**Kick-off: self-playing two-string feedback instrument**

A sound-art ensemble wants a small upright companion for its gallery shows. Its two strings must excite themselves by electrical feedback, with no player. We'll build 2 a year.

**Sound**
- Each string sustains its own note. The share of one string's signal that is fed to the other can be adjusted.
- Each string is centred near 82 Hz and glides on its own over at least 5 semitones, in under 1 s for those 5 and in steps no coarser than 2 cents.
- Pitch holds with the power off. After switch-on the instrument finds its tuning unaided.
- The ensemble's stock string is fixed: 0.8 mm, wound on a 0.3 mm steel core, 3.2 g/m, never above 76 N. No software fault may exceed that.

**Place and duty**
- Indoors, 6 hours a day for three months, with a glide a minute. Strings are consumables, changed from the front with nothing dismantled.
- The working parts are the exhibit and must stay in view. Visitors can reach them, so no moving part may trap a finger.
- A 20 N push at the top must not tip it.
- It stands on its own base, within 600 mm wide, 550 mm deep and 1,400 mm high, and weighs at most 12 kg.

**Connections**
- External 12 V adapter with a 5.5 x 2.1 mm barrel plug; the instrument draws 25 W at most.
- Line output to a powered speaker on a 6.35 mm jack.

**Cost and means**
- Materials and bought-in work: €900 each, with no tooling to write off.
- We are a general instrument workshop with metalworking, woodworking, plastics, sheet-cutting and electronics benches. Outside suppliers cast, forge, mould, bend, weld, extrude, plate and make circuit boards, and the usual catalogues cover components.

# The design

### What the string dictates

The string fixes most of the numbers. At 3.2 g/m and 83 Hz, a 746 mm speaking length needs (2 × 0.746 × 83)² × 0.0032 = 49 N. That leaves room to glide both ways below 76 N. A 900 mm string would need 71 N at its centre pitch, with almost nothing left for rising.

The core's stiffness is 200,000 × 0.0707 / 746 = 19 N/mm. On a post that winds it at 3.7 mm radius, one degree changes the tension by 1.2 N. Fifteen degrees each way gives 31 to 67 N, and since pitch follows the root of tension, that is 6.7 semitones.

### Upright, on one mast

With its tuners the string takes about 820 mm. Laid flat it doesn't fit a 600 by 550 mm footprint, whose diagonal is only 814 mm before any width is allowed for. So the instrument stands up, with a string on each side of a central mast.

The mast is a 30 mm slotted aluminium profile, 1,000 mm long. Both strings run 47.5 mm in front of its axis, so they bend it with 2 × 76 × 47.5 = 7.2 N m. With a second moment of about 30,000 mm⁴ it bows 0.24 mm over the speaking length. A glued wooden neck could carry this too, but the slots let every bracket slide to its height without drilling.

The mast leans back 7 degrees on a printed front foot and rear leg. Three toes are screwed to a plywood plinth of 540 × 530 × 200 mm, which holds the amplifiers.

### Changing pitch without losing it

A lead-screw slide could pull the string, but we'd have to make its guide and thrust bearing. A bought bass machine head has a closed 16:1 worm for little money, and its 4.5 degree lead angle locks it. Pitch therefore holds with no current and no brake. Four heads are used: the upper two end in bare squares and are set by hand with a loose key, the lower two are motor-driven.

At 76 N the post needs 76 × 3.7 mm = 0.28 N m. If only a fifth of the work gets through worm and plain bearings, the worm needs 0.28 / 16 / 0.2 = 0.09 N m. A NEMA 17 stepper alone would turn it, but one full step would then move the pitch 2.4 cents at the centre and more when slack. A 5.18:1 planetary gearhead brings this under 1 cent, even at the slack end of the travel.

Its driver is set to 0.8 A, at which the motor gives about 0.11 N m at 518 rpm. Through the gearhead that is 0.11 × 5.18 × 0.9 = 0.5 N m at 100 rpm, ample margin. The post then turns at 37 degrees a second.

A slit aluminium coupling and a printed socket join gearhead and key. The socket slips over the key as a string winder does, and floats along it, so neither shaft is bound.

A clear polycarbonate tube, 50 mm outside and 46 mm inside, encloses each socket and its coupling. It hangs from a printed collar under the gearhead, and the socket's round rim fills its lower end to within 2.5 mm. With its two screws out the tube slides up 17 mm, and fingers reach the socket.

### Holding 76 N in metal, not in plastic

Tension never goes away, and a printed tuner mount would creep. Each machine head therefore sits in a milled 6061 angle. The string's 3.6 N m goes into an 8.0 mm tongue in the 8.2 mm slot and two M5 screws 22 mm apart. The angle is weakest where it thins to 36 × 4.8 mm beside the mast. There the pull twists it with 76 N × 37 mm = 2.8 N m, about 11 MPa. The pine block in front is only pressed on by the head's bush.

### Knowing where the post is

A stepper forgets its place at switch-off, and homing against a stop would strain the string. A magnetic angle sensor behind each lower post reads the angle directly. The controller stops at 17 degrees. At 18 degrees a comparator, separate from the software, holds that motor's driver in reset. With the rotor's run-on the string reaches 71 N.

### Making each string sing by itself

A shaker on the mast would drive both strings at once and spoil the independent control. Each string gets its own magnetic pickup and driver coil.

The driver sits 480 mm up the 746 mm length, where the fundamental moves at 90% of its greatest swing. The pickup sits 218 mm higher, away from the driver's field. It has two coils wound against each other, so a uniform stray field cancels. Slotted brackets set each gap from 2 to 6 mm.

The audio board has a preamplifier, band-pass filter, limiter and small power amplifier for each string, with trimmers for gain and cross-feed.

### Processes for two a year

Moulds and castings can't be paid back over two instruments, and €900 rules out milling every bracket. Foot, leg, brackets, clip, sockets, collars and driver box are printed in PETG. The coil brackets are printed on edge, so their layers run round the bend. The motor brackets are printed on their shelves, for a flat motor seat.

Plinth panels are routed birch plywood with countersunk screws. The hatch and the diamond-shaped coil plates are laser-cut. Coupling, shanks, coil bobbins and driver cores are turned. The socket covers are sawn from clear tube and drilled. Geared motors, machine heads, sensors and connectors are bought.

### Leads and boards

The stepper drivers sit in a box behind the mast, just below the motors, which keeps the motor leads short. The audio board hangs on the plinth's rear hatch. Pickup leads run down the mast's rear slot to two jacks, then on in screened cable. All cables from the mast enter the plinth through one 36 mm hole, closed by a split rubber grommet. The supply has a connector series of its own on the audio board, so it can't be plugged into a coil's socket.

### Building and servicing it

The plinth's walls and top come first. The mast takes its slot nuts, foot and leg, then on each side the tuners, sensor, drive with its cover, driver and pickup. Guard, jacks and driver box follow at the back. The plugs drop through the open hole, the toes are screwed from below, the grommet closes round the cables, and floor and hatch go on. Strings are fitted last.

### Check against the brief

- **Self-sustaining, adjustable cross-feed:** the stages are chosen, their circuits not drawn yet; to be tested.
- **5 semitones:** met, 6.7. **Under 1 s:** met by calculation; the whole 30 degrees takes 0.8 s at full speed.
- **2 cent steps:** met by calculation, under 1 cent; on reversal the play of gears and socket is taken up first.
- **Holds unpowered:** met by the worm. **Finds its tuning:** sensors provided; the software is still to be written and tested.
- **76 N:** not met yet for tuning by hand; for software faults, to be tested. By calculation a software fault ends at 49 + 18.3 × 1.2 = 71 N, if the string was tuned to 83 Hz at mid-travel, and four degrees of sensor error would use up the margin. With the stops at 20 and 21 degrees it would end at 75 N, and one degree would do so. After a cut-off the socket must be turned back by hand, with the power off and its cover unscrewed. Nothing stops a hand from overwinding an upper head with a key on it, so these heads have bare squares, and the ensemble keeps the loose key. That alone doesn't hold 76 N: the key needs a torque limit.
- **Duty:** not shown. About 32,000 glides bend the core on and off a small post. At 3.7 mm radius its skin strains by 0.15 / 3.7 = 4%, and spring wire yields near 1%, so strings will wear and break early. The lower posts need a larger winding radius, with travel and gearing worked out anew, or the ensemble must be asked how often it will change strings.
- **String change from the front:** met; the posts' slots open forward, and the strings pass in front of coils and brackets.
- **Parts in view:** met; strings, motors and driver coils stand open, the sockets turn in clear tubes. **Finger trap:** met by calculation at the sockets. In the open they would pass 9 mm from the mast, and the guard behind keeps only the cables away. In its cover a socket's rim leaves a gap of 23 − 20.5 = 2.5 mm. From below only this flat rim can be touched, and the key's slot in it narrows to 5.4 mm, too little for a finger. The point where the string runs onto the open lower post isn't worked out; if it can pinch, it needs a guard. There is no stop button beyond the main switch.
- **20 N push:** met by calculation. It tips about its rubber feet, 15 mm in from the plinth's edges, at 112 N × 0.25 m / 1.2 m = 23 N. A plinth of 510 × 450 mm with its feet 35 mm in would tip at 98 N × 0.19 m / 1.2 m = 15.5 N.
- **Size:** met, 540 × 537 × 1,197 mm. **Mass:** not shown. The estimate, 11.4 kg, is only 5% under the limit of 12 kg; to be summed piece by piece and weighed. If it is over, the plinth needs thinner panels.
- **12 V, 25 W:** met by calculation; to be measured. With the motor drivers at 1.2 A, 1.6 A for motors, 0.5 A for audio and 0.05 A for logic would make 25.8 W, just over the limit. Both are therefore set to 0.8 A. If the motors' draw falls in step, that makes (1.07 + 0.55) A × 12 V = 19 W, and leaves 0.5 N m for a worm that needs 0.09 N m.
- **Connections:** met, by a 5.5 x 2.1 mm inlet and a 6.35 mm line jack on the hatch.
- **€900:** not costed; the parts list must be priced before release. Bought gearing, printed brackets and the absence of tooling serve it.

One more compromise: the left string leaves its lower post on the outer side, so it passes about 3 mm beside the centre of its driver's pole. If its drive proves weak, the pole must move out.

design.py (build123d, millimetres) builds the pieces and their assembly, and ends with product, the parts list, where each made piece names the folder of its shop programs. Its other words: bodies: what moves as one, the first standing still; joins: how the copies of a body hold; joints: a tree, each at 0 in the pose drawn; couples: gears, screws, belts and cables; cables: drawn only; order: each copy with the way it comes from, and how far; show: about six seconds of the product at work; yearly: how many are made in a year; spec: the ratings, loads, sizes and flows of such a product; drives: what moves each axis. Part 1 of 3:

FILE: design.py
"""Self-playing two-string instrument: pickups and driver coils keep the strings sounding, geared steppers tune them."""

import math
from functools import cache

from build123d import *


# Places on the instrument are in the mast's frame: z along the mast from its lower end, y to the back.
LEFT, RIGHT = -1, 1
SIDES = (LEFT, RIGHT)

# Plinth
PLINTH_W, PLINTH_D, PLY = 540, 530, 12
PLINTH_H = 200  # height
PLINTH_X, PLINTH_Y = 28, 44  # its middle, from the mast
RUBBER_D, RUBBER_H, RUBBER_IN = 20, 5, 15  # feet under the plinth, far out against a push at the top
WALL_H = PLINTH_H - RUBBER_H - 2 * PLY
EDGE_SCREW_IN, CORNER_SCREW_Z = 65, 50
WOOD_D, WOOD_L, WOOD_CLEAR, WOOD_PILOT, WOOD_PILOT_L = 3, 30, 3.2, 2, 20
CABLE_HOLE_D, CABLE_HOLE_AT = 36, (23, 52)
GROMMET_T, GROMMET_OVER, GROMMET_PITCH, GROMMET_NECK = 6, 1.2, 11.5, 4.4
GROMMET_WAYS = {"left pickup": (190, 5), "right pickup": (275, 5), "link": (0, 5), "drivers": (90, 5)}  # angle, diameter
TIE_W, TIE_T, TIE_HEAD = 2.5, 1, 4  # cable ties
WINDOW_W, WINDOW_H, WINDOW_R = 186, 106, 8  # service opening in the back
HATCH_W, HATCH_H, HATCH_T, HATCH_R = 220, 140, 1.9, 6
HATCH_SCREWS, HATCH_PILOT, HATCH_PILOT_L = (204, 124), 2, 9
CONTROLS_X, INLET_Y, SWITCH_Y, LINE_Y = -72, 32, 0, -32
INLET_HOLE, SWITCH_HOLE, M3_CLEAR = 8.2, (19.2, 12.9), 3.4
VENT_L, VENT_W, VENT_PITCH, VENT_COUNT, VENT_ROWS, VENT_X = 22, 3, 8, 6, 50, -10

# Mast: 30 x 30 profile, slot 8
MAST, MAST_L, MAST_R = 30, 1000, 2
MAST_EDGE = 0.3  # breaks the sawn ends
HALF = MAST / 2
LEAN, MAST_LIFT = 7, 2.5
SLOT_W, SLOT_LIP, SLOT_ROOM, SLOT_SIDE, SLOT_DEPTH, SLOT_FLOOR = 8.2, 2.2, 16.4, 4.8, 9, 8
CORE_HOLE, CORNER_HOLE, CORNER_PITCH = 6.8, 4.2, 23.2
PLUG_L, PLUG_OVER = 6, 1.4
NUT_L, NUT_W, NUT_H, NUT_SPIGOT, NUT_BALL, NUT_BALL_X = 16, 15.6, 4.8, 0.6, 4, 5.4
TONGUE_W, TONGUE_H = 7.8, 1.2  # locates a printed piece in the slot
M5_CLEAR, M6_CLEAR, EARTH_TAG_T, WOOD_WASHER, FOOT_WASHER = 5.5, 6.6, 1, 1, 1.6

# Foot and rear leg. A leg's rows: a point of its upper edge, one of its lower edge, its depth.
HUB_Z, HUB_L, HUB_T, HUB_SCREWS, HUB_EYE = 67, 90, 12, 64, 5
HUB_EDGE = [(15, 0), (14.5, 18), (13, 31), (8.5, 41), (0, HUB_L / 2)]
FRONT_LEG = [((9, 95), (9, 35), 9), ((15, 84), (15, 46), 11), ((23, 78), (22, 52), 16), ((36, 75), (33, 53), 20), ((49, 69), (44, 50), 21),
             ((61, 58), (56, 44), 21), ((71, 47), (66, 38), 20), ((80, 37), (74, 30), 20), ((91, 29), (82, 21), 21),
             ((105, 20), (88, 11), 22), ((118, 10), (93, 1), 23), ((127, 0), (97, -8), 23), ((129, -10), (99, -16), 22)]
REAR_W = 22
REAR_LEG = [((20, 80), (20, 53)), ((45, 83), (45, 59)), ((75, 86), (75, 65)), ((105, 84), (102, 67)), ((135, 77), (130, 64)),
            ((163, 66), (157, 56)), ((188, 56), (179, 46)), ((209, 49), (193, 37)), ((225, 41), (201, 27)),
            ((230, 28), (204, 17)), ((229, 15), (205, 8))]
TOE_PILOT, TOE_PILOT_L = 3.3, 14  # the toes are screwed down from inside the plinth
FRONT_TOE, REAR_TOE = (112, -26), (0, 217)  # on the plinth

# Tuner blocks: each lies on an aluminium angle, which takes the string's pull from the machine head to the mast
BLOCK_FRONT, BLOCK_T, BLOCK_CHEEK, WOOD_PLAY = -38, 15, 4, 0.2
BLOCK_BACK = BLOCK_FRONT + BLOCK_T
LOW_Z, LOW_X, LOW_W, LOW_H = 146, 54.5, 62, 43
TOP_Z, TOP_X, TOP_W, TOP_H = 892, 52.5, 57, 37
ANGLE_H, ANGLE_LEG, ANGLE_FLANGE, ANGLE_REAR, ANGLE_PAST_POST, ANGLE_R, ANGLE_SCREWS = 36, 9, 5, 13, 15, 3, 22
ANGLE_TONGUE, TONGUE_EDGE = SLOT_W - 0.2, 0.3  # enters the narrowest slot that the extruder delivers
ANGLE_STEP = BLOCK_CHEEK + WOOD_PLAY

# Cable guard, behind the key sockets
GUARD_Z, GUARD_W, GUARD_H, GUARD_T, GUARD_SWEEP, GUARD_TIP = 187, 76, 42, 7, 8, 3

# Bass machine head: 14 mm peg hole, worm 16 to 1
PEG_HOLE, POST_D, WAIST_D, POST_OUT, STRING_OUT = 14, 8, 6.6, 29, 24.5
BUSH_D, BUSH_L, BUSH_AF, BUSH_HEAD, PEG_WASHER_D, PEG_WASHER_T, NECK_L = 12, 14, 14, 3, 18, 1.2, 9
MODULE, TEETH, WORM_PD, WORM_L, WHEEL_W, BACKLASH = 0.7, 16, 8.8, 13, 6, 0.16
LEAD = math.pi * MODULE
WORM_X, WORM_Y = (MODULE * TEETH + WORM_PD) / 2, 11
CASE_D, CASE_L, CASE_ROOM, BARREL_D, SPINDLE_D = 17, 18, 13.4, 14, 5
TAB_X, TAB_T, TAB_SCREW, TAB_CLEAR, WHEEL_SCREW_H = 12.5, 2.5, 2.5, 2.9, 1.8
JOURNAL_D, SHOULDER_Y, SHOULDER_PLAY = 6, 4, 0.05  # the post's shoulder and its wheel hold the case's wall between them
KEY_Z, KEY_H, KEY_W, KEY_T, KEY_HUB = 28, 23, 27, 5, 8
KEY_ANGLE = {LEFT: -5, RIGHT: 75}
STRING_D = 0.8  # wound on a 0.3 steel core: 31 to 67 N, 67 to 98 Hz; a wearing part, as it bends on and off the lower post
STRING_Y, STRING_R = BLOCK_BACK - STRING_OUT, (WAIST_D + STRING_D) / 2
TRAVEL = 17  # degrees of a lower post each way from 49 N, at 1.2 N a degree; at 18 the motion board cuts the motor, short of the 76 N limit

# Angle sensor on each lower post: an AS5600 module and its diametric magnet
SENSOR_W, SENSOR_HOLES, SENSOR_HOLE, SENSOR_CHIP, SENSOR_SOCKET_X, SENSOR_Y = 23, 16, 3.5, (5, 4, 1.6), -8.5, 24
SENSOR_MAGNET_D, SENSOR_MAGNET_H, SENSOR_GAP = 6, 2.5, 1
HOLDER_D, HOLDER_GRIP, GLUE_PLAY = 10, 1.5, 0.1
SENSOR_BORE, SENSOR_SPIGOT, SENSOR_LEG = 11, 1.5, 6.4
RELIEF_W, RELIEF_SPARE = 3, 1  # in the sensor cap, under the socket's soldered pins

# Geared stepper: NEMA 17 with a 36 mm planetary gearhead
MOTOR_X, MOTOR_Y, MOTOR_Z = LOW_X - WORM_X, BLOCK_BACK + WORM_Y, 344
MOTOR_W, MOTOR_HOLES, CAP_CORNER, STACK_CORNER = 42.3, 31, 5, 7
REAR_CAP, STACK, FRONT_CAP, GEAR_FLANGE, GEAR_D, GEAR_L = 11, 23, 8, 5, 36, 25
MOTOR_L = REAR_CAP + STACK + FRONT_CAP
GEAR_END = MOTOR_L + GEAR_FLANGE + GEAR_L
TIE_HOLE, TIE_SEAT_D, TIE_SEAT_L, TIE_BOLT_L = 3.2, 6, 3, 35
NOSE_L, NOSE_SCREW, NOSE_SCREW_Z = 7, 4, 3.8 - GEAR_END
ROTOR_D, ROTOR_SHAFT, YOKE_D, BEARING_D, BEARING_W = 25.6, 5, 37, 16, 5
SUN_TEETH, RING_TEETH, GEAR_MODULE = 11, 46, 0.6
GEAR_RATIO = 1 + RING_TEETH / SUN_TEETH
SHAFT_D, SHAFT_L, SHAFT_FLAT, SHAFT_PLAY = 8, 20, 3.5, 0.02
MOTOR_PLUG, MOTOR_PLUG_Z = (13, 8, 4), -5.5
PAD_W, PAD_T, PAD_R, PAD_HOLE = 40, 6, 4.5, 20
SHELF_T, SHELF_END, UPRIGHT_T, UPRIGHT_H, GUSSET_L, GUSSET_H, GUSSET_T = 3, 68, 7, 53, 16, 10, 3
SHELF_Z, UPRIGHT_SCREWS, SHELF_BOSS_D, SHELF_BOSS_H = MOTOR_Z + PAD_T, (15.5, 42), 7.5, 3

# Coupling and key socket
COUPLING_Z, COUPLING_D, COUPLING_L, SET_SCREW_IN, EDGE = 235, 18, 26, 4.5, 0.5
SLIT_W, SLIT_PITCH, SLIT_LEFT, SLIT_ANGLES = 0.8, 2, 5, (0, 180, 90, 270)
SOCKET_Z, SOCKET_L, SOCKET_POCKET, SOCKET_SCREW, SOCKET_SEAT = 169, 64, 31, 50, 6.5
SOCKET_ROWS = [(0, 39, 21), (10, 41, 23), (21, 41, 24), (32, 35, 24), (43, 29, 23), (54, 24, 18), (SOCKET_L, 20, 10)]
SOCKET_RIM_D, SOCKET_RIM_H = 41, 3
FIELD_Z, FIELD_L, FIELD_W, FIELD_FLOOR = 29, 28, 12, 11  # the sunk field in each broad face
SHANK_HEAD, SHANK_D, SHANK_L, SHANK_FLAT = 11, 6, 24, 1.5
PRINT_PLAY, PUSH_FIT = 0.2, 0.08

# Clear cover round each key socket and its coupling: a tube on a collar under the gearhead
COVER_D, COVER_BORE, COVER_Z = 50, 46, 168
COLLAR_T, COLLAR_H = 6, 8  # below and above the gearhead's face
COVER_L = MOTOR_Z - GEAR_END + COLLAR_H - COVER_Z

# Coil brackets; slots set the gap to the string from 2 to 6
STRAP_T, STRAP_TAB, STRAP_TAB_T = 7, 31, 5
GAP_SLOT, PICKUP_SLOT_Y, DRIVER_SLOT_Y = 4.5, 1, -1.5
PICKUP_Z, PICKUP_X, PICKUP_H, PICKUP_FRONT, PICKUP_END, PICKUP_REAR, PICKUP_BEND, PICKUP_SCREWS = 844, 48.5, 56, -40, 67, 60, 8, 28
POLE_PITCH, CUP_SCREWS, CUP_WALL, CUP_EAR = 21, 43, 1.6, 10
PICKUP_BOBBIN, PICKUP_CHEEK, MAGNET_SEAT = (15, 8, 11.5), 2.8, 2  # flange, tube, length; the thick cheek carries terminals and magnet
TERMINAL_D, TERMINAL_L, TERMINAL_IN, TERMINAL_PITCH, TERMINAL_HOLE, TERMINAL_CLEAR = 1, 8, 2.5, 12, 0.95, 1.6
TAIL_D, WIRE_HOLE, WIRE_HOLES = 0.15, 0.8, ((-5.5, 3), (4.5, 2.5))  # for the winding's start and finish
DRIVER_Z, DRIVER_X, DRIVER_H, DRIVER_FRONT, DRIVER_END, DRIVER_REAR, DRIVER_BEND, DRIVER_SCREWS = 626, 49, 39, -33, 72, 14, 10, 20
DRIVER_BOBBIN = (21, 9, 8)
CHEEK, MAGNET_D, MAGNET_H = 0.8, 8, 3
CORE_D, CORE_NOSE, CORE_L = 7, 6, 11.5
DIAMOND_W, DIAMOND_H, DIAMOND_T, DIAMOND_R, DIAMOND_SCREWS = 51, 31, 3, 3, 34
SPACER_D, SMALL_CLEAR, SMALL_PILOT, LEAD_HOLE, LEAD_HOLE_Z = 5, 2.5, 1.8, 3.5, 12.5

# Jack clip, with 6.35 mm barrel jacks on an M12 x 1 thread
CLIP_Z, CLIP_H, CLIP_T, JACK_X, JACK_Y, RING_D = 459, 17, 12, 32.5, 25, 19
JACK_D, JACK_L, JACK_HOLE, JACK_FLANGE, PIN_D, PIN_L, GRIP_L = 12, 37, 12.3, 1.5, 6.35, 30, 43
CLIP_WAY_X, CLIP_WAY_Y, CLIP_WAY_D, CLIP_NECK = 8, 21, 3, 2.1

# Driver box and boards
BOX_Z, BOX_W, BOX_H, BOX_D, BOX_WALL, BOX_FLOOR, BOX_R, BOX_SCREWS = 254, 70, 90, 31, 2, 3, 5, 40
LID_T, LID_SCREWS, BOSS_D, BOSS_H, BOSS_PILOT = 2, (62, 83), 6.5, 9, 2.4  # the modules' uncropped pins clear the heads of the box's screws
NANO_Y, USB_WINDOW, USB_Z, USB_ROOF = -10, (16, 16), BOX_FLOOR + BOSS_H + 8, 4
BOARD_T, BOARD_HOLE, BOARD_R = 1.6, 3.2, 2
MOTION_W, MOTION_H = 62, 75
MOTION_HOLES = [(x, y) for x in (-26.5, 26.5) for y in (-33, 33)]
MOTION_SOCKETS = {"J1": (4, 0, -32), "J2": (4, 12, 33), "J3": (4, -12, 33),  # ways, x, y: supply link, left motor, right motor
                  "J4": (3, 15, -32), "J5": (3, -15, -32)}  # left and right angle sensor
BOX_CABLES = {"J1": 5, "J2": 3, "J3": 3, "J4": 3, "J5": 3}  # diameters
AUDIO_W, AUDIO_H, AUDIO_X, STANDOFF_L = 136, 94, 18, 10
AUDIO_HOLES = [(x, y) for x in (-63, 0, 63) for y in (-42, 42)]
SUPPLY_SOCKET = (-50, -41)  # J1, the only one of its series: the supply's plug fits no coil's or pickup's socket
AUDIO_SOCKETS = {"J2": (4, -48, 41), "J3": (2, 50, 41), "J4": (2, 50, -41),  # link, pickups
                 "J5": (2, -18, 41), "J6": (2, -18, -41), "J7": (3, 14, 41)}  # drivers, line out
GAIN_TRIMMER, CROSS_TRIMMER, TRIMMER_HOLE = (4, 18), (35, 29), 6  # a pair of each, on the board's side toward the hatch
XH_PITCH, XH_W, XH_H, XH_WALL, XH_FLOOR, XH_TOP, XH_OFF, XH_PIN_L = 2.5, 5.75, 7, 0.8, 2, 10, -0.5, 3.4  # JST XH
VH_PITCH, VH_L, VH_W, VH_OFF, VH_FLOOR, VH_POST, VH_HOLE, VH_H, VH_TOP = 3.96, 7.86, 6.8, -1.4, 3.2, 1.14, 1.7, 10.9, 16.5  # JST VH, two ways
VH_LOCK_W, VH_LOCK_T, VH_LOCK_H, VH_CATCH_Z, VH_BARB, VH_LATCH_T, VH_PLAY = 5.46, 1.2, 9.4, 8, 0.5, 0.8, 0.1

UP = (Align.CENTER, Align.CENTER, Align.MIN)
DOWN = (Align.CENTER, Align.CENTER, Align.MAX)
FROM_X = (Align.MIN, Align.CENTER)
CUT = Mode.SUBTRACT
ON_MAST = Pos(0, 0, PLINTH_H + MAST_LIFT) * Rot(-LEAN, 0, 0)


def across(y):
    """A sketch plane at y that looks forward: its axes are x and z."""
    return Plane.XZ.offset(-y)


def beside(x):
    """A sketch plane at x that looks right: its axes are y and z."""
    return Plane.YZ.offset(x)


def level(z):
    return Plane.XY.offset(z)


def corners(w, h):
    return [(x * w / 2, y * h / 2) for x in SIDES for y in SIDES]


def turned(*points):
    """A solid of revolution about z, from (radius, z) points."""
    with BuildPart() as body:
        with BuildSketch(Plane.XZ):
            Polygon(*points, align=None)
        revolve(axis=Axis.Z)
    return body.part


# ---------------------------------------------------------------- plinth

EDGE_SCREWS = corners(PLINTH_W - 2 * EDGE_SCREW_IN, PLINTH_D - PLY) + corners(PLINTH_W - PLY, PLINTH_D - 2 * EDGE_SCREW_IN)
CORNER_SCREWS = corners(PLINTH_W - PLY, 2 * CORNER_SCREW_Z)
CABLE_HOLE = (CABLE_HOLE_AT[0] - PLINTH_X, CABLE_HOLE_AT[1] - PLINTH_Y)
FRONT_TOES = [(s * FRONT_TOE[0], FRONT_TOE[1]) for s in SIDES]
TOE_HOLES = [(x - PLINTH_X, y - PLINTH_Y) for x, y in FRONT_TOES + [REAR_TOE]]


def screwed_panel(w, h, screws):
    """A plywood panel, outer face on z = 0, with countersunk holes."""
    with BuildPart() as panel:
        Box(w, h, PLY, align=DOWN)
        with Locations(*screws):
            CounterSinkHole(WOOD_CLEAR / 2, WOOD_D, counter_sink_angle=90)
    return panel.part


def edge_pilots(length):
    """Mouth and direction of the pilot holes in a wall's upper and lower edges."""
    return [((x, y, -PLY / 2), (0, -math.copysign(1, y), 0)) for x, y in corners(length - 2 * EDGE_SCREW_IN, WALL_H)]


FRONT_PILOTS = edge_pilots(PLINTH_W)
SIDE_PILOTS = edge_pilots(PLINTH_D) + [((x, y, -PLY / 2), (-math.copysign(1, x), 0, 0)) for x, y in corners(PLINTH_D - 2 * PLY, 2 * CORNER_SCREW_Z)]


def make_plinth_floor():
    return screwed_panel(PLINTH_W, PLINTH_D, EDGE_SCREWS)


def make_plinth_top():
    with BuildPart() as top:
        add(screwed_panel(PLINTH_W, PLINTH_D, EDGE_SCREWS))
        with Locations(CABLE_HOLE):
            Hole(CABLE_HOLE_D / 2)
        with Locations(*TOE_HOLES):
            Hole(M5_CLEAR / 2)
    return top.part


def make_plinth_front():
    with BuildPart() as wall:
        add(screwed_panel(PLINTH_W, WALL_H, CORNER_SCREWS))
        with Locations(*[Plane(at, z_dir=way) for at, way in FRONT_PILOTS]):
            Cylinder(WOOD_PILOT / 2, WOOD_PILOT_L, align=UP, mode=CUT)
    return wall.part


def make_plinth_back():
    with BuildPart() as wall:
        add(make_plinth_front())
        with BuildSketch():
            RectangleRounded(WINDOW_W, WINDOW_H, WINDOW_R)
        extrude(amount=-PLY, mode=CUT)
        with Locations(*corners(*HATCH_SCREWS)):
            Hole(HATCH_PILOT / 2, HATCH_PILOT_L)
    return wall.part


def make_plinth_side():
    with BuildPart() as wall:
        Box(PLINTH_D - 2 * PLY, WALL_H, PLY, align=DOWN)
        with Locations(*[Plane(at, z_dir=way) for at, way in SIDE_PILOTS]):
            Cylinder(WOOD_PILOT / 2, WOOD_PILOT_L, align=UP, mode=CUT)
    return wall.part


def make_grommet():
    """Rubber, squeezed into the cable hole; each cable is pushed in from the rim."""
    with BuildPart() as grommet:
        with BuildSketch():
            Circle((CABLE_HOLE_D + GROMMET_OVER) / 2)
            for angle, d in GROMMET_WAYS.values():
                with PolarLocations(GROMMET_PITCH, 1, start_angle=angle):
                    Circle(d / 2, mode=CUT)
                    Rectangle(CABLE_HOLE_D / 2, GROMMET_NECK, align=FROM_X, mode=CUT)
        extrude(amount=GROMMET_T)
    return grommet.part


STANDOFFS = [(AUDIO_X + x, y) for x, y in AUDIO_HOLES]
TRIMMERS = [(AUDIO_X + x, s * y) for x, y in (GAIN_TRIMMER, CROSS_TRIMMER) for s in SIDES]


def make_hatch():  # carries inlet, switch, line jack and audio board
    with BuildPart() as hatch:
        with BuildSketch():
            RectangleRounded(HATCH_W, HATCH_H, HATCH_R)
            with Locations(*corners(*HATCH_SCREWS), *STANDOFFS):
                Circle(M3_CLEAR / 2, mode=CUT)
            with Locations((CONTROLS_X, INLET_Y)):
                Circle(INLET_HOLE / 2, mode=CUT)
            with Locations((CONTROLS_X, SWITCH_Y)):
                Rectangle(*SWITCH_HOLE, mode=CUT)
            with Locations((CONTROLS_X, LINE_Y)):
                Circle(JACK_HOLE / 2, mode=CUT)
            with Locations(*TRIMMERS):  # for a screwdriver, while the strings sound
                Circle(TRIMMER_HOLE / 2, mode=CUT)
            with Locations((VENT_X, 0)), GridLocations(VENT_PITCH, VENT_ROWS, VENT_COUNT, 2):
                SlotOverall(VENT_L, VENT_W, rotation=90, mode=CUT)
        extrude(amount=HATCH_T)
    return hatch.part


# ---------------------------------------------------------------- mast and stand

def slot_outline():
    """The T-slot of the face that looks along +x."""
    half = [(HALF, SLOT_W / 2), (HALF - SLOT_LIP, SLOT_W / 2), (HALF - SLOT_LIP, SLOT_ROOM / 2),
            (HALF - SLOT_SIDE, SLOT_ROOM / 2), (HALF - SLOT_DEPTH, SLOT_FLOOR / 2)]
    return half + [(x, -y) for x, y in reversed(half)]


def make_mast():
    with BuildPart() as mast:
        with BuildSketch():
            RectangleRounded(MAST, MAST, MAST_R)
            with PolarLocations(0, 4):
                Polygon(*slot_outline(), align=None, mode=CUT)
            Circle(CORE_HOLE / 2, mode=CUT)
            with Locations(*corners(CORNER_PITCH, CORNER_PITCH)):
                Circle(CORNER_HOLE / 2, mode=CUT)
        extrude(amount=MAST_L)
        ends = mast.faces().filter_by(Plane.XY)
        out = lambda edge: max(abs(edge.center().X), abs(edge.center().Y))
        rims = [edge for end in ends for edge in end.outer_wire().edges() if not HALF - SLOT_DEPTH + MAST_EDGE < out(edge) < HALF - MAST_R]  # all but the slots' undercuts
        chamfer(rims + [edge for end in ends for hole in end.inner_wires() for edge in hole.edges()], MAST_EDGE)
    return mast.part


def plug_outline():
    return [(x, y + math.copysign(PLUG_OVER / 2, y)) for x, y in slot_outline()]


def make_slot_plug():
    """Rubber, squeezed into the top of the front slot."""
    with BuildPart() as plug:
        with BuildSketch():
            Polygon(*plug_outline(), align=None)
        extrude(amount=PLUG_L)
    return plug.part


def leg_section(upper, lower, depth, arcs):
    """A section from the lower to the upper edge: rounded sides, closed by flats. depth is a vector across the leg."""
    middle, half = (upper + lower) / 2, (upper - lower) / 2
    sides = [[middle + half * u + depth * v for u, v in arc] for arc in arcs]
    curves = [Edge.make_spline(points, parameters=list(range(len(points)))) for points in sides]
    flats = [Edge.make_line(points[-1], following[0]) for points, following in zip(sides, sides[1:] + sides[:1])]
    return Face(Wire([edge for both in zip(curves, flats) for edge in both]))


CROWNED = [[(-0.8, -0.05), (-1, 0.33), (-0.9, 0.74), (-0.52, 0.95), (0, 1), (0.52, 0.95), (0.9, 0.74), (1, 0.33), (0.8, -0.05)]]
FLAT_SIDED = [[(s * u, s * v) for u, v in ((0.65, -0.52), (0.9, -0.3), (1, 0), (0.9, 0.3), (0.65, 0.52))] for s in SIDES]
SOLE = Plane(ON_MAST.inverse() * Pos(0, 0, PLINTH_H))
HUB_HOLES = [HUB_Z + s * HUB_SCREWS / 2 for s in SIDES]


def make_foot():
    with BuildPart() as foot:
        loft([leg_section(Vector(a[0], -HALF, a[1]), Vector(b[0], -HALF, b[1]), Vector(0, -depth, 0), CROWNED) for a, b, depth in FRONT_LEG])
        split(bisect_by=across(-HALF), keep=Keep.TOP)
        split(bisect_by=SOLE, keep=Keep.TOP)
        mirror(about=Plane.YZ)
        with BuildSketch(across(-HALF)):
            with BuildLine():
                rim = HUB_EDGE[:-1] + [(-x, z) for x, z in reversed(HUB_EDGE)][:-1]
                Spline(*[(x, HUB_Z + z) for x, z in rim + [(-x, -z) for x, z in rim]], periodic=True)
            make_face()
        hub = extrude(amount=HUB_T, mode=Mode.PRIVATE)
        add(hub.fillet(2.5, hub.faces().sort_by(Axis.Y)[0].edges()))
        with BuildSketch(across(-HALF)):
            with Locations(*[(0, z) for z in HUB_HOLES]):
                Circle(M6_CLEAR / 2)
            with Locations((0, HUB_Z)):
                Circle(HUB_EYE / 2)
        extrude(amount=MAST, mode=CUT)
        with BuildSketch(SOLE), Locations(*FRONT_TOES):
            Circle(TOE_PILOT / 2)
        extrude(amount=TOE_PILOT_L, mode=CUT)
    return foot.part


def make_rear_leg():
    with BuildPart() as leg:
        loft([leg_section(Vector(0, *a), Vector(0, *b), Vector(REAR_W, 0, 0), FLAT_SIDED) for a, b in REAR_LEG])
        split(bisect_by=SOLE, keep=Keep.TOP)
        with BuildSketch(across(HALF)), Locations((0, HUB_Z)):
            SlotOverall(HUB_L, REAR_W + 6, rotation=90)
        extrude(amount=-HUB_T)
        split(bisect_by=beside(REAR_W / 2), keep=Keep.BOTTOM)
        split(bisect_by=beside(-REAR_W / 2), keep=Keep.TOP)
        with BuildSketch(across(HALF)), Locations(*[(0, z) for z in HUB_HOLES]):
            Circle(M6_CLEAR / 2)
        extrude(amount=-HUB_T, mode=CUT)
        with BuildSketch(SOLE), Locations(REAR_TOE):
            Circle(TOE_PILOT / 2)
        extrude(amount=TOE_PILOT_L, mode=CUT)
    return leg.part


# ---------------------------------------------------------------- tuner blocks

def tuner_block(width, height, post_x):
    """Pine, grain along the mast. The bush presses it on its angle, which keys it in a groove; turned over, it serves the left side."""
    with BuildPart() as block:
        with BuildSketch(), Locations((HALF, BLOCK_FRONT)):
            Rectangle(width, BLOCK_T, align=Align.MIN)
            Rectangle(BLOCK_CHEEK, -HALF - WOOD_PLAY - BLOCK_FRONT, align=Align.MIN)
        extrude(amount=height / 2, both=True)
        with BuildSketch(across(BLOCK_BACK)), Locations((HALF + BLOCK_CHEEK, 0)):
            Rectangle(post_x + ANGLE_PAST_POST + WOOD_PLAY - HALF - BLOCK_CHEEK, height, align=FROM_X)
        extrude(amount=ANGLE_FLANGE, mode=CUT)
        with BuildSketch(across(BLOCK_BACK)), Locations((post_x, 0)):
            Circle(PEG_HOLE / 2)
        extrude(amount=BLOCK_T, mode=CUT)
        chamfer(block.edges().filter_by(GeomType.CIRCLE).sort_by(Axis.Y)[-1], EDGE)
    return block.part


def make_lower_block():
    return tuner_block(LOW_W, LOW_H, LOW_X)


def make_upper_block():
    return tuner_block(TOP_W, TOP_H, TOP_X)


SENSOR_SCREWS = [(SENSOR_HOLES / 2, s * SENSOR_HOLES / 2) for s in SIDES]


def tuner_angle(post_x, sensor_screws=()):
    """Clamped metal to metal on the mast, with a tongue in the slot against the string's 3.6 N m; turned over, it serves the left side."""
    front, end, outer, step = BLOCK_BACK - ANGLE_FLANGE, post_x + ANGLE_PAST_POST, HALF + ANGLE_LEG, HALF + ANGLE_STEP
    with BuildPart() as angle:
        with BuildSketch() as plan:
            Polygon((step, front), (end, front), (end, BLOCK_BACK), (outer, BLOCK_BACK), (outer, ANGLE_REAR), (HALF, ANGLE_REAR),
                    (HALF, -HALF), (step, -HALF), align=None)
            fillet(plan.vertices().sort_by_distance((outer, BLOCK_BACK, 0))[0], ANGLE_R)
            with Locations((HALF, 0)):
                Rectangle(TONGUE_H, ANGLE_TONGUE, align=(Align.MAX, Align.CENTER))
            chamfer(plan.vertices().group_by(Axis.X)[0], TONGUE_EDGE)
        extrude(amount=ANGLE_H / 2, both=True)
        with BuildSketch(across(BLOCK_BACK)), Locations((post_x, 0)):  # reamed for the machine head's neck
            Circle(PEG_HOLE / 2)
        extrude(amount=ANGLE_FLANGE, mode=CUT)
        chamfer(angle.edges().filter_by(GeomType.CIRCLE).filter_by(lambda edge: edge.is_closed).sort_by(Axis.Y)[-1], EDGE)
        with BuildSketch(across(BLOCK_BACK)):  # tapped
            with Locations((post_x + TAB_X, 0)):
                Circle(TAB_SCREW / 2)
            for x, z in sensor_screws:
                with Locations((post_x + x, z)):
                    Circle(1.5)
        extrude(amount=ANGLE_FLANGE, mode=CUT)
        with BuildSketch(beside(HALF)), GridLocations(0, ANGLE_SCREWS, 1, 2):
            Circle(M5_CLEAR / 2)
        extrude(amount=ANGLE_LEG, both=True, mode=CUT)
    return angle.part


def make_lower_angle():
    return tuner_angle(LOW_X, SENSOR_SCREWS)


def make_upper_angle():
    return tuner_angle(TOP_X)


def make_cable_guard():
    """Keeps the cables off the key sockets, also while a cover is pushed up; its wings are swept back behind the covers."""
    half = [(HALF, HALF), (GUARD_W / 2, HALF + GUARD_SWEEP), (GUARD_W / 2, HALF + GUARD_SWEEP + GUARD_TIP), (HALF, HALF + GUARD_T)]
    with BuildPart() as guard:
        with BuildSketch() as plan:
            Polygon(*half, *[(-x, y) for x, y in reversed(half)], align=None)
            fillet(plan.vertices().filter_by(lambda corner: abs(corner.X) > MAST), 1)
            with Locations((0, HALF)):
                Rectangle(TONGUE_W, TONGUE_H, align=(Align.CENTER, Align.MAX))
        extrude(amount=GUARD_H / 2, both=True)
        with BuildSketch(Plane.XZ):
            Circle(M5_CLEAR / 2)
        extrude(amount=-HALF - GUARD_T, mode=CUT)
    return guard.part


# ---------------------------------------------------------------- angle sensor
# Its origin is the post's axis on the angle's back face; z looks to the back, x away from the mast.

WHEEL_SCREW_Y = WORM_Y + WHEEL_W / 2 + WHEEL_SCREW_H
SENSOR_MAGNET_Y = SENSOR_Y - SENSOR_CHIP[2] - SENSOR_GAP - SENSOR_MAGNET_H


def make_sensor_cap():
    """Takes the place of a lower machine head's cap, and centres the sensor on the post."""
    inside = CASE_L + PRINT_PLAY
    with BuildPart() as cap:
        with BuildSketch(), Locations(*SENSOR_SCREWS):
            Circle(SENSOR_LEG / 2)
        extrude(amount=inside)
        Cylinder(CASE_D / 2 + PRINT_PLAY, inside, align=UP, mode=CUT)
        with BuildSketch(level(inside)):
            RectangleRounded(SENSOR_W, SENSOR_W, BOARD_R)
        extrude(amount=SENSOR_Y - inside)
        with BuildSketch(level(inside)):
            Circle((CASE_ROOM - PRINT_PLAY) / 2)
        extrude(amount=-SENSOR_SPIGOT)
        chamfer(cap.edges().filter_by(GeomType.CIRCLE).filter_by(lambda edge: edge.is_closed).sort_by(Axis.Z)[0], 0.3)
        Hole(SENSOR_BORE / 2)
        with Locations(*SENSOR_SCREWS):
            Hole(M3_CLEAR / 2)
        with BuildSketch(level(SENSOR_Y)), Locations((SENSOR_SOCKET_X, 0)):  # the three pins of the JST XH socket stand through the sensor's board
            SlotCenterToCenter(2 * XH_PITCH, RELIEF_W, rotation=90)
        extrude(amount=BOARD_T - XH_PIN_L - RELIEF_SPARE, mode=CUT)
    return cap.part


def make_magnet_holder():
    """Glued over the head of the wheel's screw; it centres the magnet and keeps it off the steel."""
    low, top, head, magnet = WHEEL_SCREW_Y - HOLDER_GRIP, SENSOR_MAGNET_Y + HOLDER_GRIP, POST_D / 2 + GLUE_PLAY, SENSOR_MAGNET_D / 2 + GLUE_PLAY
    return turned((0, WHEEL_SCREW_Y), (head, WHEEL_SCREW_Y), (head, low), (HOLDER_D / 2, low), (HOLDER_D / 2, top), (magnet + 0.3, top),
                  (magnet, top - 0.3), (magnet, SENSOR_MAGNET_Y), (0, SENSOR_MAGNET_Y))


def make_angle_sensor():  # bought; its chip looks at the magnet
    with BuildPart() as sensor:
        with BuildSketch():
            RectangleRounded(SENSOR_W, SENSOR_W, BOARD_R)
            with Locations(*corners(SENSOR_HOLES, SENSOR_HOLES)):
                Circle(SENSOR_HOLE / 2, mode=CUT)
        extrude(amount=BOARD_T)
        Box(*SENSOR_CHIP, align=DOWN)
    return sensor.part


# ---------------------------------------------------------------- machine head, bought
# Its origin is the post's axis on the block's back face; the key points up.

def make_tuner_case_right():
    with BuildPart() as case:
        with BuildSketch(across(0)):
            Circle(CASE_D / 2)
        extrude(amount=-CASE_L)
        with BuildSketch(across(0)):
            SlotCenterPoint((TAB_X / 2, 0), (TAB_X, 0), 7)
        extrude(amount=-TAB_T)
        with BuildSketch(across(0)):
            Circle(PEG_HOLE / 2 - 0.05)
        extrude(amount=NECK_L)
        with BuildSketch():
            with Locations((-WORM_X, WORM_Y)):
                Circle(BARREL_D / 2)
            Polygon((0, 0), (0, WORM_Y), (-WORM_X - 5, WORM_Y), (-WORM_X - 2, 0), align=None)
        extrude(amount=WORM_L / 2 + 4, both=True)
        with Locations((-WORM_X, WORM_Y, 0)):
            Cylinder(SPINDLE_D / 2 + 1, KEY_Z - 0.5, align=UP)
            Cylinder(WORM_PD / 2 + MODULE + 0.3, WORM_L + 0.1, mode=CUT)
            Cylinder(SPINDLE_D / 2 + 0.02, 2 * KEY_Z, mode=CUT)
        with BuildSketch(across(CASE_L)):
            Circle(CASE_ROOM / 2)
        extrude(amount=CASE_L - WORM_Y + WHEEL_W / 2 + 0.05, mode=CUT)
        with BuildSketch(across(-NECK_L)):
            Circle(BUSH_D / 2)
        extrude(amount=-NECK_L, mode=CUT)
        with BuildSketch(across(0)):
            Circle(POST_D / 2 + 0.02)
        extrude(amount=-SHOULDER_Y - SHOULDER_PLAY, mode=CUT)
        with BuildSketch(across(0)):
            Circle(JOURNAL_D / 2 + 0.02)
            with Locations((TAB_X, 0)):
                Circle(TAB_CLEAR / 2)
        extrude(amount=-WORM_Y, mode=CUT)
    return case.part


def make_tuner_case_left():
    with BuildPart() as case:
        add(mirror(make_tuner_case_right(), about=Plane.YZ, mode=Mode.PRIVATE))
    return case.part


def make_tuner_cap():
    with BuildPart() as cap:
        with BuildSketch(across(CASE_L)):
            Circle(CASE_D / 2 - 0.5)
        extrude(amount=-1.2)
        chamfer(cap.edges().sort_by(Axis.Y)[-1], 0.6)
        with BuildSketch(across(CASE_L)):
            Circle(CASE_ROOM / 2)
        extrude(amount=1)
    return cap.part


def make_tuner_worm():
    """One start, right hand; a lead angle of 4.5 degrees locks it."""
    slope = math.tan(math.radians(20))
    root, tip = WORM_PD / 2 - 1.25 * MODULE, WORM_PD / 2 + 1.2 * MODULE
    gap = [(r, s * (LEAD / 4 + (r - WORM_PD / 2) * slope)) for r, s in ((root, -1), (tip, -1), (tip, 1), (root, 1))]
    with BuildPart() as groove:
        with BuildLine() as turn:
            Helix(LEAD, LEAD, WORM_PD / 2)
        with BuildSketch(Plane.XZ):
            Polygon(*gap, align=None)
        sweep(path=turn.line, is_frenet=True)
    with BuildPart() as worm:
        Cylinder(WORM_PD / 2 + MODULE, WORM_L, rotation=(0, 0, 90))
        for k in range(-4, 4):
            with Locations((0, 0, k * LEAD)):
                add(groove.part, mode=CUT)
        with Locations((0, 0, -WORM_L / 2 - 4)):
            Cylinder(SPINDLE_D / 2, WORM_L / 2 + 4 + KEY_Z, align=UP)
        with Locations((0, 0, KEY_Z)):
            Box(3.5, 3.5, 12, align=UP)
    return worm.part


def make_tuner_key():
    with BuildPart() as key:
        with BuildSketch(Plane.XZ) as fan:
            half = [(2.5, KEY_Z + 2), (KEY_W / 2 + 1, KEY_Z + KEY_H - 3), (KEY_W / 2 - 2, KEY_Z + KEY_H)]
            Polygon(*half, *[(-x, z) for x, z in reversed(half)], align=None)
            fillet(fan.vertices().filter_by_position(Axis.Y, KEY_Z + 5, KEY_Z + KEY_H), 2)
        extrude(amount=KEY_T / 2, both=True)
        chamfer(key.faces().filter_by(Axis.Y).edges(), 0.7)
        add(turned((0, KEY_Z), (KEY_HUB / 2, KEY_Z), (KEY_HUB / 2, KEY_Z + KEY_H - 6), (2.8, KEY_Z + KEY_H + 0.3), (0, KEY_Z + KEY_H + 0.3)))
        with Locations((0, 0, KEY_Z)):
            Box(3.5, 3.5, 12, align=UP, mode=CUT)
    return key.part


def post_flats():
    with BuildSketch() as seat:
        Circle(JOURNAL_D / 2)
        Rectangle(4.5, POST_D, mode=Mode.INTERSECT)
    return seat.sketch


def make_tuner_post():
    """Along z, which looks forward when fitted; a screw head holds the wheel on two flats, and the shoulder takes the worm's thrust."""
    r, waist, journal, seat = POST_D / 2, WAIST_D / 2, JOURNAL_D / 2, -WORM_Y + WHEEL_W / 2
    with BuildPart() as post:
        add(turned((0, seat), (journal, seat), (journal, -SHOULDER_Y), (r, -SHOULDER_Y), (r, STRING_OUT - 3), (waist, STRING_OUT - 1),
                   (waist, STRING_OUT + 1.8), (r, STRING_OUT + 3), (r, POST_OUT - 0.5), (r - 0.5, POST_OUT), (0, POST_OUT)))
        with Locations((0, 0, POST_OUT)):
            Box(POST_D, 1.4, POST_OUT - STRING_OUT - 0.5, align=DOWN, mode=CUT)
        with BuildSketch(level(seat)):
            add(post_flats())
        extrude(amount=-WHEEL_W)
        with Locations((0, 0, seat - WHEEL_W)):
            Cylinder(r, WHEEL_SCREW_H, align=DOWN)
    return post.part


def make_tuner_wheel():
    pitch, pressure = MODULE * TEETH / 2, math.radians(20)
    base, twist = pitch * math.cos(pressure), math.degrees(WHEEL_W * MODULE / WORM_PD / pitch)
    involute = lambda a: math.tan(a) - a
    half = lambda r: (LEAD / 2 - BACKLASH) / (2 * pitch) + involute(pressure) - involute(math.acos(min(base / r, 1)))
    flank = [pitch - 1.25 * MODULE, base, pitch, pitch + MODULE / 2, pitch + MODULE]
    tooth = [(r, -half(r)) for r in flank] + [(r, half(r)) for r in reversed(flank)]
    rim = [(r * math.cos(a + 2 * math.pi * k / TEETH), r * math.sin(a + 2 * math.pi * k / TEETH)) for k in range(TEETH) for r, a in tooth]
    with BuildPart() as wheel:
        for s in SIDES:
            with BuildSketch(level(-WORM_Y + s * WHEEL_W / 2)):
                Polygon(*rim, align=None, rotation=s * twist / 2)
        loft(ruled=True)
        with BuildSketch(level(-WORM_Y)):
            add(post_flats())
        extrude(amount=WHEEL_W, both=True, mode=CUT)
    return wheel.part


def make_tuner_bush():
    with BuildPart() as bush:
        with BuildSketch():
            RegularPolygon(BUSH_AF / 2, 6, major_radius=False)
        extrude(amount=BUSH_HEAD)
        add(turned((0, 0), (BUSH_AF, 0), (BUSH_AF / 2 - 0.5, BUSH_HEAD), (0, BUSH_HEAD)), mode=Mode.INTERSECT)
        Cylinder(BUSH_D / 2, BUSH_L, align=DOWN)
        Hole(POST_D / 2 + 0.05)
    return bush.part


# ---------------------------------------------------------------- geared stepper, bought
# Its origin is the middle of its back; the shaft points down.

def motor_square(corner):
    with BuildSketch() as square:
        Rectangle(MOTOR_W, MOTOR_W)
        chamfer(square.vertices(), corner)
    return square.sketch


# Four tie bolts clamp rear cap and stack to the threads of the front cap. Two stay; longer screws replace the other two and hang the motor.
MOTOR_SCREWS = corners(MOTOR_HOLES, MOTOR_HOLES)
HANGERS = {s: [(x, y) for x, y in MOTOR_SCREWS if s * x == y] for s in SIDES}
GEAR_SCREWS = corners(14 * math.sqrt(2), 14 * math.sqrt(2))  # the M3 holes in the gearhead's face
ROTOR_BEARINGS = (-1.5, -MOTOR_L + 1.5 + BEARING_W)
OUTPUT_BEARINGS = (-GEAR_END + 2 + 2 * BEARING_W, -GEAR_END + 1 + BEARING_W)
PLANET_Z, PLANET_W = -MOTOR_L - GEAR_FLANGE - 1, 8


def make_motor_rear_cap():
    with BuildPart() as cap:
        extrude(motor_square(CAP_CORNER), amount=-REAR_CAP)
        chamfer(cap.edges().group_by(Axis.Z)[-1], 0.6)
        with Locations((0, MOTOR_W / 2, MOTOR_PLUG_Z)):  # socket for a JST PH plug
            Box(MOTOR_PLUG[0] + 3, 6, MOTOR_PLUG[2] + 3, align=(Align.CENTER, Align.MIN, Align.CENTER))
            with Locations((0, 1, 0)):
                Box(*MOTOR_PLUG, align=(Align.CENTER, Align.MIN, Align.CENTER), mode=CUT)
        seat = ROTOR_BEARINGS[0]
        add(turned((0, 0), (4.5, 0), (4.5, seat), (BEARING_D / 2, seat), (BEARING_D / 2, seat - BEARING_W), (YOKE_D / 2, seat - BEARING_W),
                   (YOKE_D / 2, -REAR_CAP), (0, -REAR_CAP)), mode=CUT)
        with Locations(*MOTOR_SCREWS):
            CounterBoreHole(TIE_HOLE / 2, TIE_SEAT_D / 2, TIE_SEAT_L)
    return cap.part


def make_motor_stator():
    with BuildPart() as stack:
        with BuildSketch(level(-REAR_CAP)):
            add(motor_square(STACK_CORNER))
            Circle(YOKE_D / 2, mode=CUT)
            with PolarLocations(0, 4):
                Rectangle(YOKE_D + 1, 4, rotation=22.5)
                Rectangle(YOKE_D + 1, 4, rotation=-22.5)
            Circle(ROTOR_D / 2 + 0.15, mode=CUT)
            with Locations(*MOTOR_SCREWS):
                Circle(TIE_HOLE / 2, mode=CUT)
        extrude(amount=-STACK)
    return stack.part


def make_motor_winding():
    with BuildPart() as winding:
        with BuildSketch(level(-REAR_CAP + 2)):
            Circle(YOKE_D / 2 - 0.5)
            Circle(ROTOR_D / 2 + 1.2, mode=CUT)
        extrude(amount=-STACK - 3.2)
        with Locations((0, 0, -REAR_CAP)), PolarLocations(0, 4, start_angle=22.5, angular_range=180):
            Box(YOKE_D, 4, STACK, align=DOWN, mode=CUT)
    return winding.part


def make_motor_front_cap():
    seat = ROTOR_BEARINGS[1]
    with BuildPart() as cap:
        with BuildSketch(level(-REAR_CAP - STACK)):
            add(motor_square(CAP_CORNER))
            with Locations(*MOTOR_SCREWS):
                Circle(1.5, mode=CUT)
        extrude(amount=-FRONT_CAP)
        chamfer(cap.edges().filter_by(GeomType.LINE).group_by(Axis.Z)[0], 0.6)
        add(turned((0, 0), (YOKE_D / 2, 0), (YOKE_D / 2, seat), (BEARING_D / 2, seat), (BEARING_D / 2, seat - BEARING_W), (4.5, seat - BEARING_W),
                   (4.5, -MOTOR_L), (0, -MOTOR_L)), mode=CUT)
    return cap.part


def make_motor_rotor():
    """Magnet rotor, shaft and sun pinion."""
    shaft, sun, top, low = ROTOR_SHAFT / 2 - 0.01, GEAR_MODULE * SUN_TEETH / 2, -REAR_CAP - 0.5, -REAR_CAP - STACK + 0.5
    inner, outer = ROTOR_BEARINGS[0] - BEARING_W - 0.05, ROTOR_BEARINGS[1] + 0.05
    return turned((0, -1), (shaft, -1), (shaft, inner), (4, inner), (4, top), (ROTOR_D / 2, top), (ROTOR_D / 2, low), (4, low), (4, outer),
                  (shaft, outer), (shaft, PLANET_Z), (sun, PLANET_Z), (sun, PLANET_Z - PLANET_W), (0, PLANET_Z - PLANET_W))


def make_ball_bearing(bore):
    """625 or 688, shielded."""
    r, out = bore / 2, BEARING_D / 2
    return turned((r, 0), (r + 1.3, 0), (r + 1.3, -0.4), (out - 1.3, -0.4), (out - 1.3, 0), (out, 0), (out, -BEARING_W), (out - 1.3, -BEARING_W),
                  (out - 1.3, 0.4 - BEARING_W), (r + 1.3, 0.4 - BEARING_W), (r + 1.3, -BEARING_W), (r, -BEARING_W))


def make_gearhead_case():
    r, ring, seam, (seat, low) = GEAR_D / 2, GEAR_MODULE * RING_TEETH / 2, NOSE_L - GEAR_END, OUTPUT_BEARINGS
    with BuildPart() as case:
        with BuildSketch(level(-MOTOR_L)):
            add(motor_square(CAP_CORNER))
        extrude(amount=-GEAR_FLANGE)
        chamfer(case.edges().group_by(Axis.Z)[-1], 0.6)
        add(turned((0, -MOTOR_L - 1), (r, -MOTOR_L - 1), (r, seam + 0.4), (r - 0.4, seam), (r, seam - 0.4), (r, -GEAR_END + 1), (r - 1, -GEAR_END),
                   (11, -GEAR_END), (11, -GEAR_END - 2), (0, -GEAR_END - 2)))
        add(turned((0, 0), (ring, 0), (ring, seat), (BEARING_D / 2, seat), (BEARING_D / 2, seat - BEARING_W), (7, seat - BEARING_W), (7, low), (BEARING_D / 2, low),
                   (BEARING_D / 2, low - BEARING_W), (5, low - BEARING_W), (5, -GEAR_END - 2), (0, -GEAR_END - 2)), mode=CUT)
        with Locations((0, 0, -GEAR_END)), PolarLocations(14, 4, start_angle=45):
            Hole(1.5, 5)
        with BuildSketch(across(-r)), Locations((0, NOSE_SCREW_Z)):  # for the set screw in the nose
            Circle(NOSE_SCREW / 2)
        extrude(amount=-NOSE_SCREW - EDGE, mode=CUT)
    return case.part


def make_gearhead_output():
    """Carrier, three planets at their pitch size, and the flatted shaft."""
    sun, ring = GEAR_MODULE * SUN_TEETH / 2, GEAR_MODULE * RING_TEETH / 2
    disc, seat, shaft, end = PLANET_Z - PLANET_W - 0.5, OUTPUT_BEARINGS[0] + 0.05, (SHAFT_D - SHAFT_PLAY) / 2, -GEAR_END - SHAFT_L
    with BuildPart() as output:
        add(turned((0, disc), (ring - 1, disc), (ring - 1, seat + 1), (5, seat + 1), (5, seat), (shaft, seat), (shaft, end + EDGE), (shaft - EDGE, end), (0, end)))
        with Locations((0, 0, PLANET_Z)), PolarLocations((sun + ring) / 2, 3):
            Cylinder((ring - sun) / 2 - 0.1, PLANET_W, align=DOWN)
            Cylinder(2, PLANET_W + 1, align=DOWN)
        with Locations((0, -SHAFT_FLAT, end)):
            Box(SHAFT_D, 2, 15, align=(Align.CENTER, Align.MAX, Align.MIN), mode=CUT)
    return output.part


def make_motor_plug():
    with BuildPart() as plug:
        Box(MOTOR_PLUG[0] + PUSH_FIT, MOTOR_PLUG[1], MOTOR_PLUG[2] + PUSH_FIT, align=(Align.CENTER, Align.MIN, Align.CENTER))
    return plug.part


# ---------------------------------------------------------------- drive

def make_motor_bracket_right():
    inner, rib = HALF + UPRIGHT_T, MOTOR_W / 2 - GUSSET_T / 2
    with BuildPart() as bracket:
        with BuildSketch() as shelf:
            with Locations((HALF, MOTOR_Y)):
                Rectangle(SHELF_END - HALF, MOTOR_W, align=FROM_X)
            fillet(shelf.vertices().group_by(Axis.X)[-1], 3)
            with Locations((MOTOR_X, MOTOR_Y)):
                Circle(PAD_HOLE / 2, mode=CUT)
        extrude(amount=SHELF_T)
        with BuildSketch(beside(HALF)) as upright:
            with Locations((MOTOR_Y, 0)):
                Rectangle(MOTOR_W, UPRIGHT_H, align=(Align.CENTER, Align.MIN))
            fillet(upright.vertices().group_by(Axis.Y)[-1], 3)
        extrude(amount=UPRIGHT_T)
        with BuildSketch(*[across(MOTOR_Y + s * rib) for s in SIDES]):
            Polygon((inner, SHELF_T), (inner + GUSSET_L, SHELF_T), (inner, SHELF_T + GUSSET_H), align=None)
        extrude(amount=GUSSET_T / 2, both=True)
        with Locations(*[(MOTOR_X + x, MOTOR_Y + y, SHELF_T + SHELF_BOSS_H) for x, y in HANGERS[RIGHT]]):  # on a diagonal of the NEMA 17 square
            Cylinder(SHELF_BOSS_D / 2, SHELF_BOSS_H, align=DOWN)
            Cylinder(3.2, GUSSET_H, align=UP, mode=CUT)
            Hole(M3_CLEAR / 2)
        with Locations((HALF, 0, 0)):
            Box(TONGUE_H, TONGUE_W, UPRIGHT_H, align=(Align.MAX, Align.CENTER, Align.MIN))
        with BuildSketch(beside(HALF)), Locations(*[(0, z) for z in UPRIGHT_SCREWS]):
            Circle(M5_CLEAR / 2)
        extrude(amount=UPRIGHT_T, both=True, mode=CUT)
    return bracket.part


def make_motor_bracket_left():
    with BuildPart() as bracket:
        add(mirror(make_motor_bracket_right(), about=Plane.YZ, mode=Mode.PRIVATE))
    return bracket.part


def make_motor_pad():
    """A solid distance piece between motor and bracket."""
    with BuildPart() as pad:
        with BuildSketch():
            RectangleRounded(PAD_W, PAD_W, PAD_R)
            Circle(PAD_HOLE / 2, mode=CUT)
            with Locations(*MOTOR_SCREWS):  # NEMA 17 hole pattern
                Circle(M3_CLEAR / 2, mode=CUT)
        extrude(amount=PAD_T)
    return pad.part


SET_SCREWS = (SET_SCREW_IN, COUPLING_L - SET_SCREW_IN)
SLITS = [(COUPLING_L / 2 + (k - 1.5) * SLIT_PITCH, angle) for k, angle in enumerate(SLIT_ANGLES)]

def make_coupling():
    with BuildPart() as coupling:
        Cylinder(COUPLING_D / 2, COUPLING_L, align=UP, rotation=(0, 0, 45))
        Hole(SHAFT_D / 2)
        chamfer(coupling.edges().filter_by(GeomType.CIRCLE), EDGE)
        for z, angle in SLITS:
            with Locations(Pos(0, 0, z) * Rot(0, 0, angle) * Pos(SLIT_LEFT - COUPLING_D / 2, 0, 0)):
                Box(COUPLING_D, 2 * COUPLING_D, SLIT_W, align=(Align.MIN, Align.CENTER, Align.CENTER), mode=CUT)
        with BuildSketch(Plane.XZ), Locations(*[(0, z) for z in SET_SCREWS]):
            Circle(2)
        extrude(amount=COUPLING_D, mode=CUT)
    return coupling.part


SHANK_HOLE = SOCKET_SCREW - SOCKET_L


def make_shank():
    head, tail = (SHAFT_D - SHAFT_PLAY) / 2, SHANK_D / 2
    with BuildPart() as shank:
        add(turned((0, -SHANK_L), (tail - EDGE, -SHANK_L), (tail, EDGE - SHANK_L), (tail, 0), (head, 0), (head, SHANK_HEAD - EDGE),
                   (head - EDGE, SHANK_HEAD), (0, SHANK_HEAD)))
        with Locations((0, -SHAFT_FLAT, 0)):
            Box(SHAFT_D, 2, SHANK_HEAD, align=(Align.CENTER, Align.MAX, Align.MIN), mode=CUT)
        with Locations((0, -SHANK_FLAT, 0)):
            Box(SHAFT_D, 2, SHANK_L, align=(Align.CENTER, Align.MAX, Align.MAX), mode=CUT)
        with BuildSketch(Plane.XZ), Locations((0, SHANK_HOLE)):
            Circle(1.5)
        extrude(amount=SHANK_D, both=True, mode=CUT)
    return shank.part


def make_key_socket():
    """Slips over the key like a string winder, with 3 mm to spare above it."""
    with BuildPart() as socket:
        for z, width, thick in SOCKET_ROWS:
            with BuildSketch(level(z)):
                RectangleRounded(width, thick, 0.45 * thick)
        loft()
        Cylinder(SOCKET_RIM_D / 2, SOCKET_RIM_H, align=UP)  # closes the cover from below, all but a narrow gap
        for s in SIDES:
            with BuildSketch(Plane((0, s * FIELD_FLOOR, FIELD_Z), x_dir=(0, 0, 1), z_dir=(0, s, 0))):
                SlotOverall(FIELD_L, FIELD_W)
            extrude(amount=2, taper=-45, mode=CUT)
        with BuildSketch():
            Rectangle(KEY_W + 2, KEY_T + 2 * PRINT_PLAY)
            Circle(KEY_HUB / 2 + PRINT_PLAY)
        extrude(amount=SOCKET_POCKET, mode=CUT)
        with BuildSketch():  # lead-in
            RectangleRounded(KEY_W + 4, KEY_HUB + 3, 2)
        with BuildSketch(level(3)):
            RectangleRounded(KEY_W + 1, KEY_T, 2)
        loft(mode=CUT)
        with BuildSketch(level(SOCKET_L)):
            Circle(SHANK_D / 2 + PRINT_PLAY)
            with Locations((0, -SHANK_FLAT)):
                Rectangle(SHANK_D, 2, align=(Align.CENTER, Align.MAX), mode=CUT)
        extrude(amount=-SHANK_L - 1, mode=CUT)
        add(turned((0, SOCKET_L - 2), (SHANK_FLAT, SOCKET_L - 2), (SHANK_FLAT + 2, SOCKET_L), (0, SOCKET_L)), mode=CUT)
        with Locations(Plane((0, -SOCKET_SEAT, SOCKET_SCREW), z_dir=(0, -1, 0))):
            Cylinder(3.2, 8, align=UP, mode=CUT)
            Cylinder(M3_CLEAR / 2, 12, align=DOWN, mode=CUT)
    return socket.part


# Collar and cover have their origin on the gearhead's face. Two screws at right angles draw the tube straight.
COVER_HOLES = [Plane((0, 0, -COLLAR_T / 2), z_dir=out) for out in ((0, -1, 0), (1, 0, 0))]


def make_cover_collar():
    outer, inner, bore = (COVER_BORE - PRINT_PLAY) / 2, GEAR_D / 2 + PRINT_PLAY, 11 + PRINT_PLAY
    with BuildPart() as collar:
        add(turned((bore, -COLLAR_T), (outer, -COLLAR_T), (outer, COLLAR_H), (inner, COLLAR_H), (inner, 0), (bore, 0)))
        with Locations(*GEAR_SCREWS[::3]):
            Hole(M3_CLEAR / 2)
        with Locations(*COVER_HOLES):
            Cylinder(BOSS_PILOT / 2, COVER_D, align=UP, mode=CUT)
    return collar.part


def make_key_cover():
    """With its screws out it slides up as far as the gearhead's flange, and frees the key socket."""
    inner, outer, end = COVER_BORE / 2, COVER_D / 2, COLLAR_H - COVER_L
    with BuildPart() as cover:
        add(turned((inner, end), (outer, end), (outer, COLLAR_H), (inner, COLLAR_H)))
        with Locations(*COVER_HOLES):
            Cylinder(BOARD_HOLE / 2, COVER_D, align=UP, mode=CUT)
    return cover.part


# ---------------------------------------------------------------- pickups and drivers

def strap(height, front, end, rear, bend, screws, slot_y):
    """A coil bracket: the face behind the string, a slotted leg on the mast and a finger tab; turned over, it serves the left side."""
    inner = HALF + STRAP_T
    with BuildPart() as bracket:
        with BuildSketch() as plan:
            Polygon((HALF, front), (end, front), (end, front + STRAP_T), (inner, front + STRAP_T), (inner, rear - STRAP_TAB_T),
                    (STRAP_TAB, rear - STRAP_TAB_T), (STRAP_TAB, rear), (HALF, rear), align=None)
            fillet(plan.vertices().sort_by_distance((HALF, front, 0))[0], bend)
            fillet(plan.vertices().sort_by_distance((inner, front + STRAP_T, 0))[0], bend - STRAP_T)
            fillet(plan.vertices().filter_by_position(Axis.X, STRAP_TAB, end), 1)
        extrude(amount=height / 2, both=True)
        with BuildSketch(beside(HALF)) as slots:  # their sloped corners print without support
            with Locations((slot_y, 0)), GridLocations(0, screws, 1, 2):
                Rectangle(GAP_SLOT + M5_CLEAR, M5_CLEAR)
            chamfer(slots.vertices(), 1.5)
        extrude(amount=STRAP_T, mode=CUT)
    return bracket.part


def make_pickup_bracket():
    with BuildPart() as bracket:
        add(strap(PICKUP_H, PICKUP_FRONT, PICKUP_END, PICKUP_REAR, PICKUP_BEND, PICKUP_SCREWS, PICKUP_SLOT_Y))
        with BuildSketch(across(PICKUP_FRONT)), Locations((PICKUP_X, 0)):
            with GridLocations(0, POLE_PITCH, 1, 2):
                Circle(4.5 / 2)
            with GridLocations(0, CUP_SCREWS, 1, 2):
                Circle(SMALL_CLEAR / 2)
        extrude(amount=-STRAP_T, mode=CUT)
    return bracket.part


def make_driver_bracket():
    with BuildPart() as bracket:
        add(strap(DRIVER_H, DRIVER_FRONT, DRIVER_END, DRIVER_REAR, DRIVER_BEND, DRIVER_SCREWS, DRIVER_SLOT_Y))
        with BuildSketch(across(DRIVER_FRONT)), Locations((DRIVER_X, 0)):
            with GridLocations(DIAMOND_SCREWS, 0, 2, 1):
                Circle(SMALL_PILOT / 2)
            with GridLocations(0, 2 * LEAD_HOLE_Z, 1, 2):
                Circle(LEAD_HOLE / 2)
        extrude(amount=-STRAP_T, mode=CUT)
        with BuildSketch(across(DRIVER_FRONT)), Locations((DRIVER_X, 0)):
            Circle(MAGNET_D / 2 + PRINT_PLAY)
        extrude(amount=-MAGNET_H - PRINT_PLAY, mode=CUT)
    return bracket.part


def bobbin(flange, tube, length, bore, last_cheek=CHEEK):
    return turned((bore / 2, 0), (flange / 2, 0), (flange / 2, CHEEK), (tube / 2, CHEEK), (tube / 2, length - last_cheek),
                  (flange / 2, length - last_cheek), (flange / 2, length), (bore / 2, length))


PICKUP_MAGNET_Z = PICKUP_BOBBIN[2] - MAGNET_SEAT
TERMINALS = [(s * TERMINAL_PITCH / 2, 0) for s in SIDES]


def make_pickup_bobbin():
    """Tapped M4 for the pole screw. The winding's ends come through the thick cheek, each beside its terminal."""
    with BuildPart() as spool:
        add(bobbin(*PICKUP_BOBBIN, 4, PICKUP_CHEEK))
        with Locations((0, 0, PICKUP_BOBBIN[2])):
            Hole((MAGNET_D + PRINT_PLAY) / 2, MAGNET_SEAT)
            with Locations(*TERMINALS):
                Hole(TERMINAL_HOLE / 2, PICKUP_CHEEK)
            with Locations(*WIRE_HOLES):
                Hole(WIRE_HOLE / 2, PICKUP_CHEEK)
    return spool.part


def make_driver_bobbin():
    return bobbin(*DRIVER_BOBBIN, CORE_D + 0.1)


def make_winding(flange, tube, length, last_cheek=CHEEK):
    return turned((tube / 2, CHEEK), (flange / 2 - 0.5, CHEEK), (flange / 2 - 0.5, length - last_cheek), (tube / 2, length - last_cheek))
